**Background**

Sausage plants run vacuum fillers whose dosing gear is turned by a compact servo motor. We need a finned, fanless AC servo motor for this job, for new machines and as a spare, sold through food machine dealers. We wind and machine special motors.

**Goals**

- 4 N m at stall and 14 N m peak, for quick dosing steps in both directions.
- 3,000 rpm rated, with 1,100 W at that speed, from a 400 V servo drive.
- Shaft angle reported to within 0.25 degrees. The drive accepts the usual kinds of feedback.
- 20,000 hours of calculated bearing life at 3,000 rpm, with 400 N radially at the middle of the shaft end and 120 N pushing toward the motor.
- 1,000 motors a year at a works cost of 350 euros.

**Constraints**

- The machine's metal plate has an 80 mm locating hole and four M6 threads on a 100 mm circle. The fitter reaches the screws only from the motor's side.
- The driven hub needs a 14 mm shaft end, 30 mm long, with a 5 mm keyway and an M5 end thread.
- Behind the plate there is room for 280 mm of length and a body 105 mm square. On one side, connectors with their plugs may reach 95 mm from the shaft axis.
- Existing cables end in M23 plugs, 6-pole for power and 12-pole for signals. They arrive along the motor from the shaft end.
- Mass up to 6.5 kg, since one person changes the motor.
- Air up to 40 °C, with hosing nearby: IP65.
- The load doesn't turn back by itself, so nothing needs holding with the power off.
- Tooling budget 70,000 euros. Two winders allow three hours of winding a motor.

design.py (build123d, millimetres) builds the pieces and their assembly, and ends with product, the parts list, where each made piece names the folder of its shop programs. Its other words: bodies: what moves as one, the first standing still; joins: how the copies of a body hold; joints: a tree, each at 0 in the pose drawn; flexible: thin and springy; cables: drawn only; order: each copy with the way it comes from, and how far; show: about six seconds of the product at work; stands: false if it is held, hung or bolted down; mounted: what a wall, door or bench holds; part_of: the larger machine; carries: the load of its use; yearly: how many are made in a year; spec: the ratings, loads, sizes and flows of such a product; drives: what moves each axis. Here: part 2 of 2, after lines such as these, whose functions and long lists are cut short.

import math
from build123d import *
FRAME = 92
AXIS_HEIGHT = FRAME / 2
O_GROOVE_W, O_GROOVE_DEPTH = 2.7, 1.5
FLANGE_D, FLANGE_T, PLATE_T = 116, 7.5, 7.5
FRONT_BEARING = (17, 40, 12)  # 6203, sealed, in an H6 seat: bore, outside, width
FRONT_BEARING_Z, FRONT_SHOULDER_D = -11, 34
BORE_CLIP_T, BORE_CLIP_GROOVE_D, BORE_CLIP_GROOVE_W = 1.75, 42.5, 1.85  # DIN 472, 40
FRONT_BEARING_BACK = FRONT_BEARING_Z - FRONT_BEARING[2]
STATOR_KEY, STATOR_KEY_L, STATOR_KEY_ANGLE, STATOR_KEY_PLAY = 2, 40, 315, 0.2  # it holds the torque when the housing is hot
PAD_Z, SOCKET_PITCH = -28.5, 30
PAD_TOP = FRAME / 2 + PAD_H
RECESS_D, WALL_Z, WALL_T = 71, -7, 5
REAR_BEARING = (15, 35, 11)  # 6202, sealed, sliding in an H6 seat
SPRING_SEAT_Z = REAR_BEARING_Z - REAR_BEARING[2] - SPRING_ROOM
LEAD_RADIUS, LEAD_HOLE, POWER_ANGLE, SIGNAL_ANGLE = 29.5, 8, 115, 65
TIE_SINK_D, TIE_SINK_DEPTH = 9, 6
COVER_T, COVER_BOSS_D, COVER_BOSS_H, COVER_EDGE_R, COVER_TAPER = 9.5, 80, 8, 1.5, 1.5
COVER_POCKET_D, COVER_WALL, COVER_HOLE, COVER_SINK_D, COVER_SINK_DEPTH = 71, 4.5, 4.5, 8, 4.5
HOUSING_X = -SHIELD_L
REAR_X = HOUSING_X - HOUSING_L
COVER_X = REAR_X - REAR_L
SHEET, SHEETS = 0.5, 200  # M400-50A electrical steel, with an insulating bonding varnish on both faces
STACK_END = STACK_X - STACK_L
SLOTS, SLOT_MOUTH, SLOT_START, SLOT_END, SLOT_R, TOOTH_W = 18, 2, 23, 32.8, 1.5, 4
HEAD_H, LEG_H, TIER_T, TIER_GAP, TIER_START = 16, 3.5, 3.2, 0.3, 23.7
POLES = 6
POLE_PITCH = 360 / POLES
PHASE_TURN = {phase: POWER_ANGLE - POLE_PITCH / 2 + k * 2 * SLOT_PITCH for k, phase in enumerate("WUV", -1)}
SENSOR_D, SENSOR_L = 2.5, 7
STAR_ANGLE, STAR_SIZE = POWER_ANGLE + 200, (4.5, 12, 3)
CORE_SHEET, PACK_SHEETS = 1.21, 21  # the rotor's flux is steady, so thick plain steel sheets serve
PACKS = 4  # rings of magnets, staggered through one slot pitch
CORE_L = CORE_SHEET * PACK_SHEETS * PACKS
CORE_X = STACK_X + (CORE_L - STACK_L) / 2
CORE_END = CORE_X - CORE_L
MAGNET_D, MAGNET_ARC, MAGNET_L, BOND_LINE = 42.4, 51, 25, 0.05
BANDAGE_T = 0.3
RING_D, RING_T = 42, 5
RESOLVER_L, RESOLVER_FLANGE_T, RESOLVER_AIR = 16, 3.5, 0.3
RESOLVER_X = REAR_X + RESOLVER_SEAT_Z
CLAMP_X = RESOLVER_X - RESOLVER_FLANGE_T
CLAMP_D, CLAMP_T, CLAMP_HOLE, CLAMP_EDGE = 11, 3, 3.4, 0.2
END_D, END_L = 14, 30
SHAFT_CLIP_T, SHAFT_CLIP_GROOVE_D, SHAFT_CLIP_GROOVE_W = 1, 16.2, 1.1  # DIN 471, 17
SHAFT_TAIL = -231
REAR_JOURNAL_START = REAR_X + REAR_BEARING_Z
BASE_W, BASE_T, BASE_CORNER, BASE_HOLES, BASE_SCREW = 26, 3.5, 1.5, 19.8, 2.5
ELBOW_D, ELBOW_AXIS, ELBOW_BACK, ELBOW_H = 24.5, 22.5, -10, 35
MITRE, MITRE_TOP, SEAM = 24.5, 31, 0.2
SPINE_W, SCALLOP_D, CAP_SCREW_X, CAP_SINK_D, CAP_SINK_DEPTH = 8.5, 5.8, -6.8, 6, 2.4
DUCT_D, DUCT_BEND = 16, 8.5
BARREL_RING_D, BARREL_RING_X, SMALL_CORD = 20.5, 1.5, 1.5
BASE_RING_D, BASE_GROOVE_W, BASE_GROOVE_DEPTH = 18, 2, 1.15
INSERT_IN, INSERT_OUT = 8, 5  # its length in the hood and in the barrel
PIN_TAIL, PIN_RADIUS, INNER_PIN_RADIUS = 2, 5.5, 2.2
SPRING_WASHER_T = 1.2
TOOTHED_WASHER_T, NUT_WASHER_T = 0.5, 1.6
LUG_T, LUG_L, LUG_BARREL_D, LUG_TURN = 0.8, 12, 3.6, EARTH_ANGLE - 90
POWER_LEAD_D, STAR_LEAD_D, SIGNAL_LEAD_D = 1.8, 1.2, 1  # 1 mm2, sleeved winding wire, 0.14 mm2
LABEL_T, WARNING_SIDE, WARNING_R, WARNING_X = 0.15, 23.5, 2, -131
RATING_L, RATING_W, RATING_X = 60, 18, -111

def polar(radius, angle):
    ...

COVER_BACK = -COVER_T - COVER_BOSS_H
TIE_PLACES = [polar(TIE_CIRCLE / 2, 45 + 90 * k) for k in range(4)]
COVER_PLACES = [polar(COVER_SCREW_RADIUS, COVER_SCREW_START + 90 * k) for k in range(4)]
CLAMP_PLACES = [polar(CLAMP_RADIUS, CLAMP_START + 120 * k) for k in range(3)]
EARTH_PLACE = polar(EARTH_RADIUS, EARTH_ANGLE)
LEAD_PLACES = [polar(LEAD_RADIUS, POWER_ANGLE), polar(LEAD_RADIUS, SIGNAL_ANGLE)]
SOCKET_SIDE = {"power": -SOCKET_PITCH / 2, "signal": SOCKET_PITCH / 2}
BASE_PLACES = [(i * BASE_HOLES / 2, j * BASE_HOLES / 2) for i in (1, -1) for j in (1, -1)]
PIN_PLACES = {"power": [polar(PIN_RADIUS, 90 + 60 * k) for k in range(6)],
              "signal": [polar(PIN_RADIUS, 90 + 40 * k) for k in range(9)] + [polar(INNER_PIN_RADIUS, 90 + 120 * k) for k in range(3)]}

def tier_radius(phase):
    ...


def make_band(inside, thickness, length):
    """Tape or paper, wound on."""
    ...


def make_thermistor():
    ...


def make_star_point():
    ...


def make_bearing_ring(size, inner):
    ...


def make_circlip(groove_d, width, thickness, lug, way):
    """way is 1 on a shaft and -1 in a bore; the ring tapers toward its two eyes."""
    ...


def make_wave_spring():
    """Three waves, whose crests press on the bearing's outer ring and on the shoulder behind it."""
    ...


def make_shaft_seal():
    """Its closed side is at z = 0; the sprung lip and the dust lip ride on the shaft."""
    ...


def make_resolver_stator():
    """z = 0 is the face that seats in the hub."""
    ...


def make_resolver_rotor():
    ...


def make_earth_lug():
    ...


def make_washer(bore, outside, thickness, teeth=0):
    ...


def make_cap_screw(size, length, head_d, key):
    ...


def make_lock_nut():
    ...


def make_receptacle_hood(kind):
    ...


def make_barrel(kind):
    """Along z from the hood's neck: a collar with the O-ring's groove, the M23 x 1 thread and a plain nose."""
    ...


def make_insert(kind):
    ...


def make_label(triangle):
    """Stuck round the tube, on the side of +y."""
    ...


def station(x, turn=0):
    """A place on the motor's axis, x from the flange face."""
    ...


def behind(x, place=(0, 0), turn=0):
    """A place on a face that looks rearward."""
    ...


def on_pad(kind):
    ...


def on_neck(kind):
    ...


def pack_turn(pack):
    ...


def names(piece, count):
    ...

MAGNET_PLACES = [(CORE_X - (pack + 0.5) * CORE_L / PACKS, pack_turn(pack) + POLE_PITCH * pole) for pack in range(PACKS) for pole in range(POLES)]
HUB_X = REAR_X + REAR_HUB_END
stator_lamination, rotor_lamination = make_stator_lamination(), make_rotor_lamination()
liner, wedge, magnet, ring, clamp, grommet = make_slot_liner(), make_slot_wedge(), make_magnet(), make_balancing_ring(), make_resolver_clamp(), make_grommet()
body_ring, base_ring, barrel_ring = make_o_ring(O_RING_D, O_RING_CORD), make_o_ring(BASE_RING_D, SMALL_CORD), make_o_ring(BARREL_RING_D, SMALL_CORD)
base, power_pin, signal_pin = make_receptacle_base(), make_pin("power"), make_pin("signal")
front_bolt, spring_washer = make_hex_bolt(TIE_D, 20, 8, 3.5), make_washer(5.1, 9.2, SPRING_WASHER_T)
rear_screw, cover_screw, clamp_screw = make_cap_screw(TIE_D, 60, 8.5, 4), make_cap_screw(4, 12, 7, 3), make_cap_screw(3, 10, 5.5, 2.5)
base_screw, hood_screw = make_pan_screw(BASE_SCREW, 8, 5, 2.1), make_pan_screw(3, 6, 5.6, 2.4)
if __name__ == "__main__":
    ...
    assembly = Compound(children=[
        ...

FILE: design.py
        behind(STACK_END - HEAD_H + SENSOR_L, polar(tier_radius("W"), SIGNAL_ANGLE)) * make_thermistor(),  # Thermistor-1
        station(STACK_END - HEAD_H, STAR_ANGLE) * Pos(tier_radius("W"), 0) * make_star_point(),  # Star point-1
        *[station(CORE_X - CORE_SHEET * (k + 1), pack_turn(k // PACK_SHEETS)) * rotor_lamination for k in range(PACKS * PACK_SHEETS)],  # Rotor lamination
        *[station(x, turn) * magnet for x, turn in MAGNET_PLACES],  # Magnet
        station(CORE_END) * make_band(MAGNET_D, BANDAGE_T, CORE_L),  # Rotor bandage-1
        *[station(x) * ring for x in (CORE_X, CORE_END - RING_T)],  # Balancing ring
        station(FRONT_BEARING_BACK) * make_bearing_ring(FRONT_BEARING, True),  # Front bearing inner ring-1
        station(FRONT_BEARING_BACK) * make_bearing_ring(FRONT_BEARING, False),  # Front bearing outer ring-1
        behind(REAR_JOURNAL_START) * make_bearing_ring(REAR_BEARING, True),  # Rear bearing inner ring-1
        behind(REAR_JOURNAL_START) * make_bearing_ring(REAR_BEARING, False),  # Rear bearing outer ring-1
        station(FRONT_BEARING_BACK - BORE_CLIP_T) * make_circlip(BORE_CLIP_GROOVE_D, 3.9, BORE_CLIP_T, 5.3, -1),  # Bore circlip-1
        station(FRONT_BEARING_Z) * make_circlip(SHAFT_CLIP_GROOVE_D, 2.3, SHAFT_CLIP_T, 3.8, 1),  # Shaft circlip-1
        station(REAR_X + SPRING_SEAT_Z) * make_wave_spring(),  # Wave spring-1
        station(0) * make_shaft_seal(),  # Shaft seal-1
        *[station(x) * body_ring for x in (HOUSING_X + O_GROOVE_DEPTH / 2, REAR_X - O_GROOVE_DEPTH / 2, COVER_X - O_GROOVE_DEPTH / 2)],  # Body O-ring
        station(RESOLVER_X) * make_resolver_stator(),  # Resolver stator-1
        station(RESOLVER_X) * make_resolver_rotor(),  # Resolver rotor-1
        behind(RESOLVER_X - RESOLVER_L) * make_washer(8.4, 16, NUT_WASHER_T),  # Resolver washer-1
        behind(RESOLVER_X - RESOLVER_L - NUT_WASHER_T) * make_lock_nut(),  # Resolver nut-1
        *[behind(CLAMP_X, place) * clamp for place in CLAMP_PLACES],  # Resolver clamp
        *[behind(CLAMP_X - CLAMP_T, place) * clamp_screw for place in CLAMP_PLACES],  # Clamp screw
        *[station(REAR_X + WALL_Z) * Pos(*place) * grommet for place in LEAD_PLACES],  # Grommet
        behind(HUB_X, EARTH_PLACE, LUG_TURN) * make_earth_lug(),  # Earth lug-1
        behind(HUB_X - LUG_T, EARTH_PLACE) * make_washer(4.3, 8, TOOTHED_WASHER_T, 10),  # Toothed washer-1
        behind(HUB_X - LUG_T - TOOTHED_WASHER_T, EARTH_PLACE) * make_cap_screw(4, 8, 7, 3),  # Earth screw-1
        *[station(HOUSING_X + PLATE_T) * Pos(*place) * spring_washer for place in TIE_PLACES],  # Spring washer
        *[station(HOUSING_X + PLATE_T + SPRING_WASHER_T) * Pos(*place) * Rot(0, 0, 15) * front_bolt for place in TIE_PLACES],  # Front bolt
        *[behind(COVER_X + TIE_SINK_DEPTH, place) * rear_screw for place in TIE_PLACES],  # Rear screw
        *[behind(COVER_X - COVER_T + COVER_SINK_DEPTH, place) * cover_screw for place in COVER_PLACES],  # Cover screw
        *[on_pad(kind) * base for kind in SOCKET_SIDE],  # Receptacle base
        *[on_pad(kind) * Pos(0, 0, BASE_GROOVE_DEPTH / 2) * base_ring for kind in SOCKET_SIDE],  # Base O-ring
        *[on_pad(kind) * Pos(x, y, BASE_T) * base_screw for kind in SOCKET_SIDE for x, y in BASE_PLACES],  # Base screw
        on_pad("power") * make_receptacle_hood("power"),  # Power hood-1
        on_neck("power") * make_barrel("power"),  # Power barrel-1
        on_neck("power") * make_insert("power"),  # Power insert-1
        *[on_neck("power") * Pos(*place) * power_pin for place in PIN_PLACES["power"]],  # Power pin
        on_pad("signal") * make_receptacle_hood("signal"),  # Signal hood-1
        on_neck("signal") * make_barrel("signal"),  # Signal barrel-1
        on_neck("signal") * make_insert("signal"),  # Signal insert-1
        *[on_neck("signal") * Pos(*place) * signal_pin for place in PIN_PLACES["signal"]],  # Signal pin
        *[on_neck(kind) * Pos(0, 0, BARREL_RING_X) * barrel_ring for kind in SOCKET_SIDE],  # Barrel O-ring
        *[on_pad(kind) * Pos(CAP_SCREW_X, 0, ELBOW_H - CAP_SINK_DEPTH) * hood_screw for kind in SOCKET_SIDE],  # Hood screw
        station(WARNING_X) * make_label(True),  # Warning label-1
        station(RATING_X, -90) * make_label(False),  # Rating label-1
    ])


def lead(d, colour, corners):
    """A wire on the frame along straight runs, bent at four diameters' radius; in an elbow it follows the duct."""
    duct_centre = AXIS_HEIGHT + PAD_TOP + ELBOW_AXIS - DUCT_BEND
    corners, through = [Vector(c) for c in corners], []
    ways = [(b - a).normalized() for a, b in zip(corners, corners[1:])]
    through.append((corners[0], ways[0]))
    for corner, before, after in zip(corners[1:], ways, ways[1:]):
        back = max(4 * d, corner.Z - duct_centre) * math.tan(math.radians(before.get_angle(after)) / 2)
        through += [(corner - before * back, before), (corner + after * back, after)]
    through.append((corners[-1], ways[-1]))
    return {"d": d, "finish": f"{colour} plastic", "through": [["frame", [round(v, 2) for v in p], [round(v, 3) for v in way]] for p, way in through]}


def spot(x, place):
    return Vector(x, place[0], AXIS_HEIGHT + place[1])


def to_pin(kind, pin, height):
    """Up through the pad from that height over the axis, round the elbow, and into the pin's crimp barrel."""
    side, up = PIN_PLACES[kind][pin]
    tail = (on_neck(kind) * Pos(side, up, -INSERT_IN - PIN_TAIL)).position
    x = REAR_X + PAD_Z - 0.8 * up
    return [Vector(x, tail.Y, AXIS_HEIGHT + height), Vector(x, tail.Y, tail.Z), tail]


def through_wall(angle, offset, kind, pin):
    place = Vector(polar(LEAD_RADIUS, angle)) + Vector(offset)
    rise, elbow, tail = to_pin(kind, pin, place.Y)
    return [spot(REAR_X + WALL_Z + 3.5, tuple(place)), spot(rise.X, tuple(place)), elbow, tail]


def on_head(phase, angle, above=0):
    return spot(STACK_END - HEAD_H - above, polar(tier_radius(phase), angle))


def star_lead(phase, angles):
    """From the last coil of a phase, along the heads, into the splice."""
    over = STAR_SIZE[2] / 2
    splice = (station(STACK_END - HEAD_H - over, STAR_ANGLE) * Pos(tier_radius("W"), STAR_SIZE[1] / 2)).position
    return lead(STAR_LEAD_D, "white", [on_head(phase, POWER_ANGLE + angles[0]), *[on_head(phase, POWER_ANGLE + a, over) for a in angles[1:]], splice])


def resolver_lead(colour, pin):
    rise, elbow, tail = to_pin("signal", pin, 26)
    start = polar(13, 70 - 6 * PIN_PLACES["signal"][pin][0])
    back = RESOLVER_X - RESOLVER_L
    return lead(SIGNAL_LEAD_D, colour, [spot(back, start), spot(back - 6, start), Vector(back - 6, rise.Y - 2, rise.Z), rise, elbow, tail])


def earth_lead():
    barrel = behind(HUB_X, EARTH_PLACE, LUG_TURN) * Pos(LUG_L, 0, LUG_BARREL_D / 2)
    rise, elbow, tail = to_pin("power", 2, 26)
    return lead(POWER_LEAD_D, "#9ccc2e", [barrel.position, (barrel * Pos(8, 0)).position, spot(barrel.position.X, polar(35, 155)), rise, elbow, tail])


FORWARD, REARWARD, UP = [1, 0, 0], [-1, 0, 0], [0, 0, 1]
STATOR_SHEETS, ROTOR_SHEETS = names("Stator lamination", SHEETS), names("Rotor lamination", PACKS * PACK_SHEETS)
ROTOR_PACKS = [ROTOR_SHEETS[k * PACK_SHEETS:(k + 1) * PACK_SHEETS] for k in range(PACKS)]
MAGNETS = names("Magnet", PACKS * POLES)
POWER_UNIT = ["Power hood-1", "Power barrel-1", "Power insert-1", *names("Power pin", 6)]
SIGNAL_UNIT = ["Signal hood-1", "Signal barrel-1", "Signal insert-1", *names("Signal pin", 12)]


def put(copies, way, travel):
    return {"put": [copies] if isinstance(copies, str) else copies, "from": way, "travel": travel}


def stacked(sheets):
    return [{"put": sheets[:1]}, *[put(sheet, REARWARD, 5) for sheet in sheets[1:]]]


def wound(copies):
    return {"put": copies, "in_place": "wound"}


def outward(angle):
    return [0, *(round(v, 4) for v in polar(1, angle))]


PAINT = "#4a4c58 paint"  # a last coat on the assembled motor covers screws and receptacles, and is listed as their finish
POWER_HOOD = "M23 power receptacle hood, 6 pins, 630 V 28 A, with barrel and insert"
SIGNAL_HOOD = "M23 signal receptacle hood, 12 pins, 160 V 7 A, with barrel and insert"
RESOLVER = "frameless resolver size 15, 2 poles, 7 V 10 kHz, 37 x 9.52 x 16"
WIRE = "enamelled copper wire 0.71 grade 2, 162 turns, phase "

product = {
    "name": "Finned AC servo motor, 92 flange",
    "yearly": 1000,
    "pieces": {
        "Front shield": {"folder": "front_shield", "material": "aluminium A356", "finish": PAINT},
        "Finned housing": {"folder": "finned_housing", "material": "aluminium 6063-T6", "finish": PAINT},
        "Rear housing": {"folder": "rear_housing", "material": "aluminium A356", "finish": PAINT},
        "Cover": {"folder": "cover", "material": "aluminium A356", "finish": PAINT},
        "Shaft": {"folder": "shaft", "material": "steel C45", "finish": "steel"},
        "Stator lamination": {"folder": "stator_lamination", "material": "electrical steel M400-50A", "finish": "steel"},
        "Rotor lamination": {"folder": "rotor_lamination", "material": "steel DC01", "finish": "steel"},
        "Slot liner": {"folder": "slot_liner", "material": "PET", "finish": "white plastic", "flexible": True},
        "Slot wedge": {"folder": "slot_wedge", "material": "PET", "finish": "#d9c9a0 plastic", "flexible": True},
        "Balancing ring": {"folder": "balancing_ring", "material": "brass C360", "finish": "brass"},
        "Resolver clamp": {"folder": "resolver_clamp", "material": "free-cutting steel 11SMnPb30", "finish": "zinc steel"},
        # Each coil's 54 wires are drawn as one bundle
        **{f"Winding {phase}": {"bought": WIRE + phase, "material": "copper", "finish": "copper", "grams": 175} for phase in "UVW"},
        "Stator key": {"bought": "key steel DIN 6880 2 x 2 x 40", "material": "steel C45", "finish": "steel"},
        "Inner phase separator": {"bought": "aramid paper tape 0.3 x 11, 175 long", "material": "fabric", "finish": "#efe6cf plastic"},
        "Outer phase separator": {"bought": "aramid paper tape 0.3 x 11, 200 long", "material": "fabric", "finish": "#efe6cf plastic"},
        "Head lacing": {"bought": "glass insulating tape 0.3 x 18", "material": "fabric", "finish": "white plastic"},
        "Thermistor": {"bought": "PTC thermistor 130 C, DIN 44081", "finish": "blue plastic", "grams": 0.1},
        "Star point": {"bought": "insulated crimp splice 1.5 mm2", "finish": "red plastic", "grams": 1},
        "Magnet": {"bought": "NdFeB arc magnet N38SH, nickel plated, R21.2 x R18.25 x 25, 51 degrees", "material": "steel", "finish": "nickel", "grams": 9.7},
        "Rotor bandage": {"bought": "epoxy glass banding tape 0.1, three layers", "material": "fabric", "finish": "#b9b47a plastic", "grams": 8},
        "Front bearing inner ring": {"bought": "BEARING 6203"},
        "Front bearing outer ring": {"bought": "BEARING 6203"},
        "Rear bearing inner ring": {"bought": "BEARING 6202"},
        "Rear bearing outer ring": {"bought": "BEARING 6202"},
        "Bore circlip": {"bought": "circlip DIN 472 40 x 1.75", "material": "spring steel", "finish": "blackened steel", "flexible": True},
        "Shaft circlip": {"bought": "circlip DIN 471 17 x 1", "material": "spring steel", "finish": "blackened steel", "flexible": True},
        "Wave spring": {"bought": "wave spring 27.5 x 34.2 x 0.38 for a 35 bore, free height 4.1, 90 N at 2", "material": "spring steel", "finish": "blackened steel", "flexible": True},
        "Shaft seal": {"bought": "radial shaft seal DIN 3760 AS 17 x 30 x 7 FKM", "material": "rubber FKM", "finish": "black rubber", "grams": 6},
        "Body O-ring": {"bought": "ORING 80x2", "material": "rubber NBR"},
        "Base O-ring": {"bought": "ORING 18x1.5", "material": "rubber NBR"},
        "Barrel O-ring": {"bought": "ORING 20.5x1.5", "material": "rubber NBR"},
        "Resolver stator": {"bought": RESOLVER, "material": "steel", "finish": "steel", "grams": 50},
        "Resolver rotor": {"bought": RESOLVER, "material": "steel", "finish": "copper", "grams": 22},
        "Resolver washer": {"bought": "ISO7089 M8"},
        "Resolver nut": {"bought": "ISO7040 M8"},
        # Screws without a lock washer go in with medium threadlocker.
        "Clamp screw": {"bought": "ISO4762 M3x10"},
        "Grommet": {"bought": "silicone grommet 6 x 8 x 11 for a 5 wall", "material": "silicone", "finish": "black rubber"},
        "Earth lug": {"bought": "ring terminal DIN 46234 4-1, tinned", "material": "copper", "finish": "tin"},
        "Toothed washer": {"bought": "toothed washer DIN 6797 A 4.3", "material": "spring steel", "finish": "zinc steel"},
        "Earth screw": {"bought": "ISO4762 M4x8"},
        # The lock washers are drawn without their split
        "Spring washer": {"bought": "lock washer DIN 127 B 5, pressed flat", "material": "spring steel", "finish": PAINT},
        "Front bolt": {"bought": "ISO4017 M5x20", "finish": PAINT},
        "Rear screw": {"bought": "ISO4762 M5x60"},
        "Cover screw": {"bought": "ISO4762 M4x12", "finish": PAINT},
        # Base and hood are sold together; the gasket in their mitre isn't drawn
        "Receptacle base": {"bought": "M23 angled receptacle base, flange 26", "material": "zinc", "finish": PAINT, "grams": 35,
                            "threads": [{"male": False, "d": 3, "pitch": 0.5, "from": [CAP_SCREW_X, 0, MITRE_TOP], "to": [CAP_SCREW_X, 0, MITRE_TOP - 5.5]}]},
        "Base screw": {"bought": "ISO7045 M2.5x8", "finish": PAINT},
        "Power hood": {"bought": POWER_HOOD, "material": "zinc", "finish": PAINT, "grams": 40},
        "Power barrel": {"bought": POWER_HOOD, "material": "zinc", "finish": "zinc steel", "grams": 8},
        "Power insert": {"bought": POWER_HOOD, "material": "PA6-GF30 V0", "finish": "black plastic", "grams": 5},
        "Power pin": {"bought": POWER_HOOD, "material": "brass", "finish": "gold", "grams": 0.7},
        "Signal hood": {"bought": SIGNAL_HOOD, "material": "zinc", "finish": PAINT, "grams": 30},
        "Signal barrel": {"bought": SIGNAL_HOOD, "material": "zinc", "finish": "zinc steel", "inside": "brass", "grams": 8},
        "Signal insert": {"bought": SIGNAL_HOOD, "material": "PA6-GF30 V0", "finish": "black plastic", "grams": 4},
        "Signal pin": {"bought": SIGNAL_HOOD, "material": "brass", "finish": "gold", "grams": 0.2},
        "Hood screw": {"bought": "ISO7045 M3x6", "finish": PAINT},
        "Warning label": {"bought": "adhesive polyester label, hot surface triangle", "material": "PET", "finish": "#f5ee3c plastic"},
        "Rating label": {"bought": "adhesive polyester rating label 60 x 18", "material": "PET", "finish": "#c8c8c8 plastic"},
    },
    "bodies": {
        "frame": ["Finned housing-1"],
        "rotor": ["Shaft-1", *ROTOR_SHEETS, *MAGNETS, "Rotor bandage-1", *names("Balancing ring", 2), "Front bearing inner ring-1", "Rear bearing inner ring-1",
                  "Shaft circlip-1", "Resolver rotor-1", "Resolver washer-1", "Resolver nut-1"],
    },
    # Baked varnish bonds the sheets into the stator stack, which is shrunk into the housing, and into four rotor packs, which are pressed on the shaft.
    "joins": [
        *[[a, b, "glue"] for stack in (STATOR_SHEETS, *ROTOR_PACKS) for a, b in zip(stack, stack[1:])],
        *[[sheet, "Finned housing-1", "press"] for sheet in STATOR_SHEETS[::-SHEETS // 10]],
        *[[liner, STATOR_SHEETS[SHEETS // 2], "glue"] for liner in names("Slot liner", SLOTS)],
        ["Stator key-1", "Finned housing-1", "glue"],  # its epoxy also takes on the stack
        *[[f"{piece}-{k + 1}", f"Winding {'UWV'[k % 3]}-1", "glue"] for piece in ("Slot liner", "Slot wedge") for k in range(SLOTS)],
        *[[f"{band}-{end}", f"Winding {phase}-1", "glue"] for band, phase in (("Inner phase separator", "U"), ("Outer phase separator", "W"), ("Head lacing", "V")) for end in (1, 2)],
        ["Thermistor-1", "Winding W-1", "glue"], ["Star point-1", "Winding W-1", "glue"],
        *[[copy, "Shaft-1", "press"] for copy in [*ROTOR_SHEETS[PACK_SHEETS // 6::PACK_SHEETS // 3], *names("Balancing ring", 2), "Front bearing inner ring-1", "Rear bearing inner ring-1"]],
        *[[magnet, ROTOR_PACKS[k // POLES][PACK_SHEETS // 2], "glue"] for k, magnet in enumerate(MAGNETS)],
        *[[magnet, "Rotor bandage-1", "glue"] for magnet in MAGNETS],
        ["Shaft seal-1", "Front shield-1", "press"],
        *[[unit[1], unit[0], "crimp"] for unit in (POWER_UNIT, SIGNAL_UNIT)],
        *[[copy, unit[2], "press"] for unit in (POWER_UNIT, SIGNAL_UNIT) for copy in (unit[0], *unit[3:])],
        ["Warning label-1", "Finned housing-1", "glue"], ["Rating label-1", "Finned housing-1", "glue"],
    ],
    "joints": [{"name": "shaft", "type": "hinge", "on": "frame", "moves": "rotor", "at": [0, 0, AXIS_HEIGHT], "axis": FORWARD}],
    # 88 V per 1000 rpm gives 1.45 N m per ampere: 2.8 A at stall, 10.5 A at peak. At 3000 rpm it holds 3.5 N m, or 1100 W.
    "drives": [{"joint": "shaft", "by": ["Winding U-1", "Magnet-1"], "rated": 4, "peak": 14, "speed": 3000 * 6, "brake": False}],
    # Supply, all from the drive outside, which also holds the fuses, the current limit and the stop circuit:
    #   U, V, W: 400 V from a 560 V link, 2.8 A, 10.5 A peak; power pins 1, 2, 6 to the first coil of each winding; the last coils meet in the star point
    #   Earth: power pin 3, the earth contact of the M23 5 + PE insert, to the lug on the rear housing; pins 4 and 5 are spare, for a brake
    #   Resolver: 7 V 10 kHz 50 mA on signal pins 1, 2; cosine on 3, 4 and sine on 8, 9 to the drive's feedback input
    #   Thermistor: 2.5 V 1 mA on signal pins 5, 6, to the drive's temperature input; it trips at the limit of the polyester liners
    # Each lead to a pin is 40 longer than drawn, for crimping, and its loop is tied back in the chamber; the resolver's pairs are twisted
    "cables": [
        lead(POWER_LEAD_D, "black", [on_head("U", POWER_ANGLE), *through_wall(POWER_ANGLE, polar(1.2, POWER_ANGLE + 180), "power", 0)]),
        lead(POWER_LEAD_D, "blue", [on_head("V", POWER_ANGLE + 8, -1), *through_wall(POWER_ANGLE, polar(1.2, POWER_ANGLE + 60), "power", 1)]),
        lead(POWER_LEAD_D, "brown", [on_head("W", PHASE_TURN["W"] + POLE_PITCH / 2), on_head("W", POWER_ANGLE - 30, 1), on_head("W", POWER_ANGLE - 14, 1),
                                     *through_wall(POWER_ANGLE, polar(1.2, POWER_ANGLE - 60), "power", 5)]),
        star_lead("U", (256, 244, 228)), star_lead("V", (268, 258, 240, 224)), star_lead("W", (226, 218)),
        earth_lead(),
        *[resolver_lead(colour, pin) for colour, pin in (("white", 0), ("yellow", 1), ("red", 2), ("black", 3), ("yellow", 7), ("blue", 8))],
        *[lead(SIGNAL_LEAD_D, "white", [on_head("W", SIGNAL_ANGLE + side, 1), *through_wall(SIGNAL_ANGLE, (-0.7 * side, 0), "signal", pin)]) for side, pin in ((1, 4), (-1, 5))],
    ],
    "order": [
        {"group": "stator", "steps": [
            *stacked(STATOR_SHEETS), put(names("Slot liner", SLOTS), REARWARD, 105),
            wound(["Winding V-1"]), wound(names("Outer phase separator", 2)), wound(["Winding W-1"]), wound(names("Inner phase separator", 2)), wound(["Winding U-1"]),
            put(names("Slot wedge", SLOTS), REARWARD, 120), put("Thermistor-1", REARWARD, 12), put("Star point-1", REARWARD, 5), wound(names("Head lacing", 2))]},
        *[{"group": f"pack {k + 1}", "steps": stacked(pack)} for k, pack in enumerate(ROTOR_PACKS)],
        {"group": "rotor", "steps": [
            {"put": ["Shaft-1"]}, put("Balancing ring-1", REARWARD, 180),
            *[put(f"@pack {k + 1}", REARWARD, math.ceil(CORE_X - k * CORE_L / PACKS - SHAFT_TAIL)) for k in range(PACKS)],
            put("Balancing ring-2", REARWARD, 75),
            *[put(magnet, outward(turn), 15) for magnet, (_, turn) in zip(MAGNETS, MAGNET_PLACES)],
            wound(["Rotor bandage-1"]), put(["Rear bearing inner ring-1", "Rear bearing outer ring-1"], REARWARD, 50)]},
        {"group": "drive end", "steps": [
            {"put": ["Front shield-1"]}, put(["Front bearing inner ring-1", "Front bearing outer ring-1"], REARWARD, 40), put("Bore circlip-1", REARWARD, 30),
            put("@rotor", REARWARD, 80), put("Shaft circlip-1", FORWARD, 45), put("Body O-ring-1", REARWARD, 195)]},
        {"group": "rear end", "steps": [
            {"put": ["Rear housing-1"]}, put(names("Grommet", 2), FORWARD, 20), put("Wave spring-1", FORWARD, 30), put("Body O-ring-2", FORWARD, 10)]},
        {"group": "cover", "steps": [{"put": ["Cover-1"]}, put("Body O-ring-3", FORWARD, 10)]},
        {"group": "power hood", "steps": [{"put": POWER_UNIT}, put("Barrel O-ring-1", FORWARD, 20)]},
        {"group": "signal hood", "steps": [{"put": SIGNAL_UNIT}, put("Barrel O-ring-2", FORWARD, 20)]},
        {"put": ["Finned housing-1"]},
        put("@stator", REARWARD, 135), put("Stator key-1", REARWARD, STATOR_KEY_L + 20),
        put("@drive end", FORWARD, 195),
        *[{"put": [f"Spring washer-{k + 1}"], "path": [[3, 0, 0], [15 * v for v in outward(45 + 90 * k)]]} for k in range(4)],
        *[{"put": [f"Front bolt-{k + 1}"], "path": [[21, 0, 0], [15 * v for v in outward(45 + 90 * k)]]} for k in range(4)],
        put("@rear end", REARWARD, 60), put(names("Rear screw", 4), REARWARD, 70),
        put(["Resolver stator-1", "Resolver rotor-1"], REARWARD, 35), put("Resolver washer-1", REARWARD, 20), put("Resolver nut-1", REARWARD, 20),
        put(names("Resolver clamp", 3), REARWARD, 30), put(names("Clamp screw", 3), REARWARD, 35),
        put("Earth lug-1", REARWARD, 30), put("Toothed washer-1", REARWARD, 30), put("Earth screw-1", REARWARD, 35),
        put(names("Base O-ring", 2), UP, 5), put(names("Receptacle base", 2), UP, 10), put(names("Base screw", 8), UP, 40),
        put("@power hood", UP, 30), put("@signal hood", UP, 30), put(names("Hood screw", 2), UP, 12),
        put("@cover", REARWARD, 10), put(names("Cover screw", 4), REARWARD, 25),
        put("Shaft seal-1", FORWARD, 40), put("Warning label-1", UP, 10), put("Rating label-1", [0, 1, 0], 10),
    ],
    "show": [{"move": {"shaft": 180}, "seconds": 0.8}, {"move": {"shaft": 360}, "seconds": 0.8}, {"move": {"shaft": 540}, "seconds": 0.8},
             {"move": {"shaft": 0}, "seconds": 1.4}, {"move": {"shaft": 1440}, "seconds": 2.4, "steady": True}],
    "carries": [{"on": ["Shaft-1"], "newtons": 400}],
    "stands": False, "mounted": ["Front shield-1"], "part_of": "vacuum filler",
    "spec": {
        "grams": 5800,
        "size": [END_L - COVER_X - COVER_BACK, FRAME, AXIS_HEIGHT + PAD_TOP + ELBOW_H],
        "volts": 400, "watts": 1100, "ip": 65,
        "mates": [["Front shield-1", "PCD 100"], ["Shaft-1", "M5"]],
        "loads": [{"on": "Shaft-1", "newtons": 400, "way": [0, 0, -1], "at": [END_L / 2, 0, AXIS_HEIGHT]},
                  {"on": "Shaft-1", "newtons": 120, "way": REARWARD, "at": [END_L, 0, AXIS_HEIGHT]}, {"joint": "shaft", "newton_metres": 14}],
    },
}
